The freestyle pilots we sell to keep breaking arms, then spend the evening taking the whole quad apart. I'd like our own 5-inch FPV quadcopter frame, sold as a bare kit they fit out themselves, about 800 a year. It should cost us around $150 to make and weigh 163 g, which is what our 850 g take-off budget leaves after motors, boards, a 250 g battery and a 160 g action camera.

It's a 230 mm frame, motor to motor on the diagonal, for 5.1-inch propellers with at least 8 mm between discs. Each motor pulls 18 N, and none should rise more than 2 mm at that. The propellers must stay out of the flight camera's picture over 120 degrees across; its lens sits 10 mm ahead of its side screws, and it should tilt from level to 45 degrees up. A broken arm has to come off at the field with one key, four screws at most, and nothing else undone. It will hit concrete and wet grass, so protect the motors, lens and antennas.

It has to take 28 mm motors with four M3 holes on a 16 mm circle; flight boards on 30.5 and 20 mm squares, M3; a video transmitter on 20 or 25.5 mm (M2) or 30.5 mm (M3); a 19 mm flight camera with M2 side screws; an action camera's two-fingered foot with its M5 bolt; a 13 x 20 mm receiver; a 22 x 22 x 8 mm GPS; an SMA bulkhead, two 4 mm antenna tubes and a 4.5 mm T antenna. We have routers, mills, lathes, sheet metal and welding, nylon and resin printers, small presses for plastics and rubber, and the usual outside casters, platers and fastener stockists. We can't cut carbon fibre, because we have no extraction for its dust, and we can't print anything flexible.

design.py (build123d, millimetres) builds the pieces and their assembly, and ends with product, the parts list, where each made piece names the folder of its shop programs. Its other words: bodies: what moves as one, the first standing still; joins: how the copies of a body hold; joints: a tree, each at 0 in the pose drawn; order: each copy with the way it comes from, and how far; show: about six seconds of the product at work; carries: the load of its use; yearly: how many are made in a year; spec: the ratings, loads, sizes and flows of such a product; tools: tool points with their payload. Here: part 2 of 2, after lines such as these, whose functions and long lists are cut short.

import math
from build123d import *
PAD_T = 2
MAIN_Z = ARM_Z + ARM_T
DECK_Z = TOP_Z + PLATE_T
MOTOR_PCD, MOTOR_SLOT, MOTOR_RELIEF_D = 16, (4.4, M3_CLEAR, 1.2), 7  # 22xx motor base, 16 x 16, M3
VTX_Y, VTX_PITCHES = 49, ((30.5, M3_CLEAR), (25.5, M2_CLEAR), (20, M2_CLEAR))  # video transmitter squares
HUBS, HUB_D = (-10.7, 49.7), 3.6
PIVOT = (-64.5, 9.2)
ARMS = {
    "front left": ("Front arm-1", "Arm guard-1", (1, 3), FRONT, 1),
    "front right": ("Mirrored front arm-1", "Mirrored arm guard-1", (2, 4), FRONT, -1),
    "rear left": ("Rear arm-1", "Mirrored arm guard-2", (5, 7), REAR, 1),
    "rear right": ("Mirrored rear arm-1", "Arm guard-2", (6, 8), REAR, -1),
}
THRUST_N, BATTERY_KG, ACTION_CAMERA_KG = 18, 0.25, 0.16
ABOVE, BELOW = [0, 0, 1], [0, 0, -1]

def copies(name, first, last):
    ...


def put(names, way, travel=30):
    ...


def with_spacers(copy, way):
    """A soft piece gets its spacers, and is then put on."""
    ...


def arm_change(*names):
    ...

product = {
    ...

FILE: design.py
    "order": [
        {"put": ["Main plate-1"]},
        put(copies("Press nut", 1, 8), ABOVE),
        {"group": "receiver holder", "steps": [{"put": ["Receiver holder-1"]}, put(copies("Brass insert", 1, 4), ABOVE), put(copies("Brass insert", 5, 6), BELOW)]},
        put(["@receiver holder"], ABOVE),
        put(copies("Holder screw", 1, 2), BELOW),
        put(copies("Standoff", 3, 6), ABOVE),
        put(copies("Countersunk screw", 1, 4), BELOW),
        put(["Centre key-1"], BELOW),
        *[step for name, (arm, guard, *_) in ARMS.items() for step in ({"group": name, "steps": [{"put": [arm]}, put([guard], BELOW)]}, put([f"@{name}"], BELOW))],
        put(["Left strip-1", "Right strip-1"], BELOW),
        put(["Clamp plate-1"], BELOW),
        put(copies("Arm screw", 1, 8), BELOW),
        put(copies("Stack screw", 1, 4), BELOW, 40),
        put(copies("Stack nut", 1, 4), ABOVE),
        *with_spacers("Nose bumper-1", BELOW),
        *with_spacers("Tail bumper-1", BELOW),
        put(copies("Standoff", 1, 2) + copies("Standoff", 7, 8), ABOVE),
        put(copies("Button screw", 1, 4), BELOW),
        {"group": "left cheek", "steps": [{"put": ["Cage cheek-1"]}, put(["Left camera insert-1"], [-1, 0, 0])]},
        put(["@left cheek"], ABOVE),
        {"group": "right cheek", "steps": [{"put": ["Cage cheek-2"]}, put(["Right camera insert-1"], [1, 0, 0])]},
        put(["@right cheek"], ABOVE),
        put(["Tail holder-1"], ABOVE, 40),
        put(["Top plate-1"], ABOVE),
        put(copies("Countersunk screw", 5, 8), ABOVE),
        *with_spacers("Camera mount-1", ABOVE),
        put(copies("Button screw", 5, 8), ABOVE),
        put(["Battery pad-1"], ABOVE),
    ],
    "show": arm_change("front left", "rear right") + arm_change("front right", "rear left"),
    # The kit is sold bare, so it has no drives and no cables: the owner fits motors, boards, cameras and a battery.
    "tools": [{"on": "Battery pad-1", "at": [0, HUBS[0], DECK_Z + PAD_T], "payload_kg": BATTERY_KG},
              {"on": "Camera mount-1", "at": [0, PIVOT[0], DECK_Z + PIVOT[1]], "payload_kg": ACTION_CAMERA_KG}],
    "carries": [{"on": ["Battery pad-1"], "newtons": 10 * BATTERY_KG}, {"on": ["Camera mount-1"], "newtons": 10 * ACTION_CAMERA_KG}],
    "spec": {"grams": 163,
             # The arms have four radial slots centred on the motor's circle, not round holes
             "mates": [*[[row[0], f"PCD {MOTOR_PCD}"] for row in ARMS.values()], *[["Main plate-1", f"holes {pitch}"] for pitch, _ in VTX_PITCHES]],
             "loads": [{"on": row[0], "newtons": THRUST_N, "way": ABOVE, "at": [row[4] * row[3][0][0], row[3][0][1], MAIN_Z]} for row in ARMS.values()]},
}
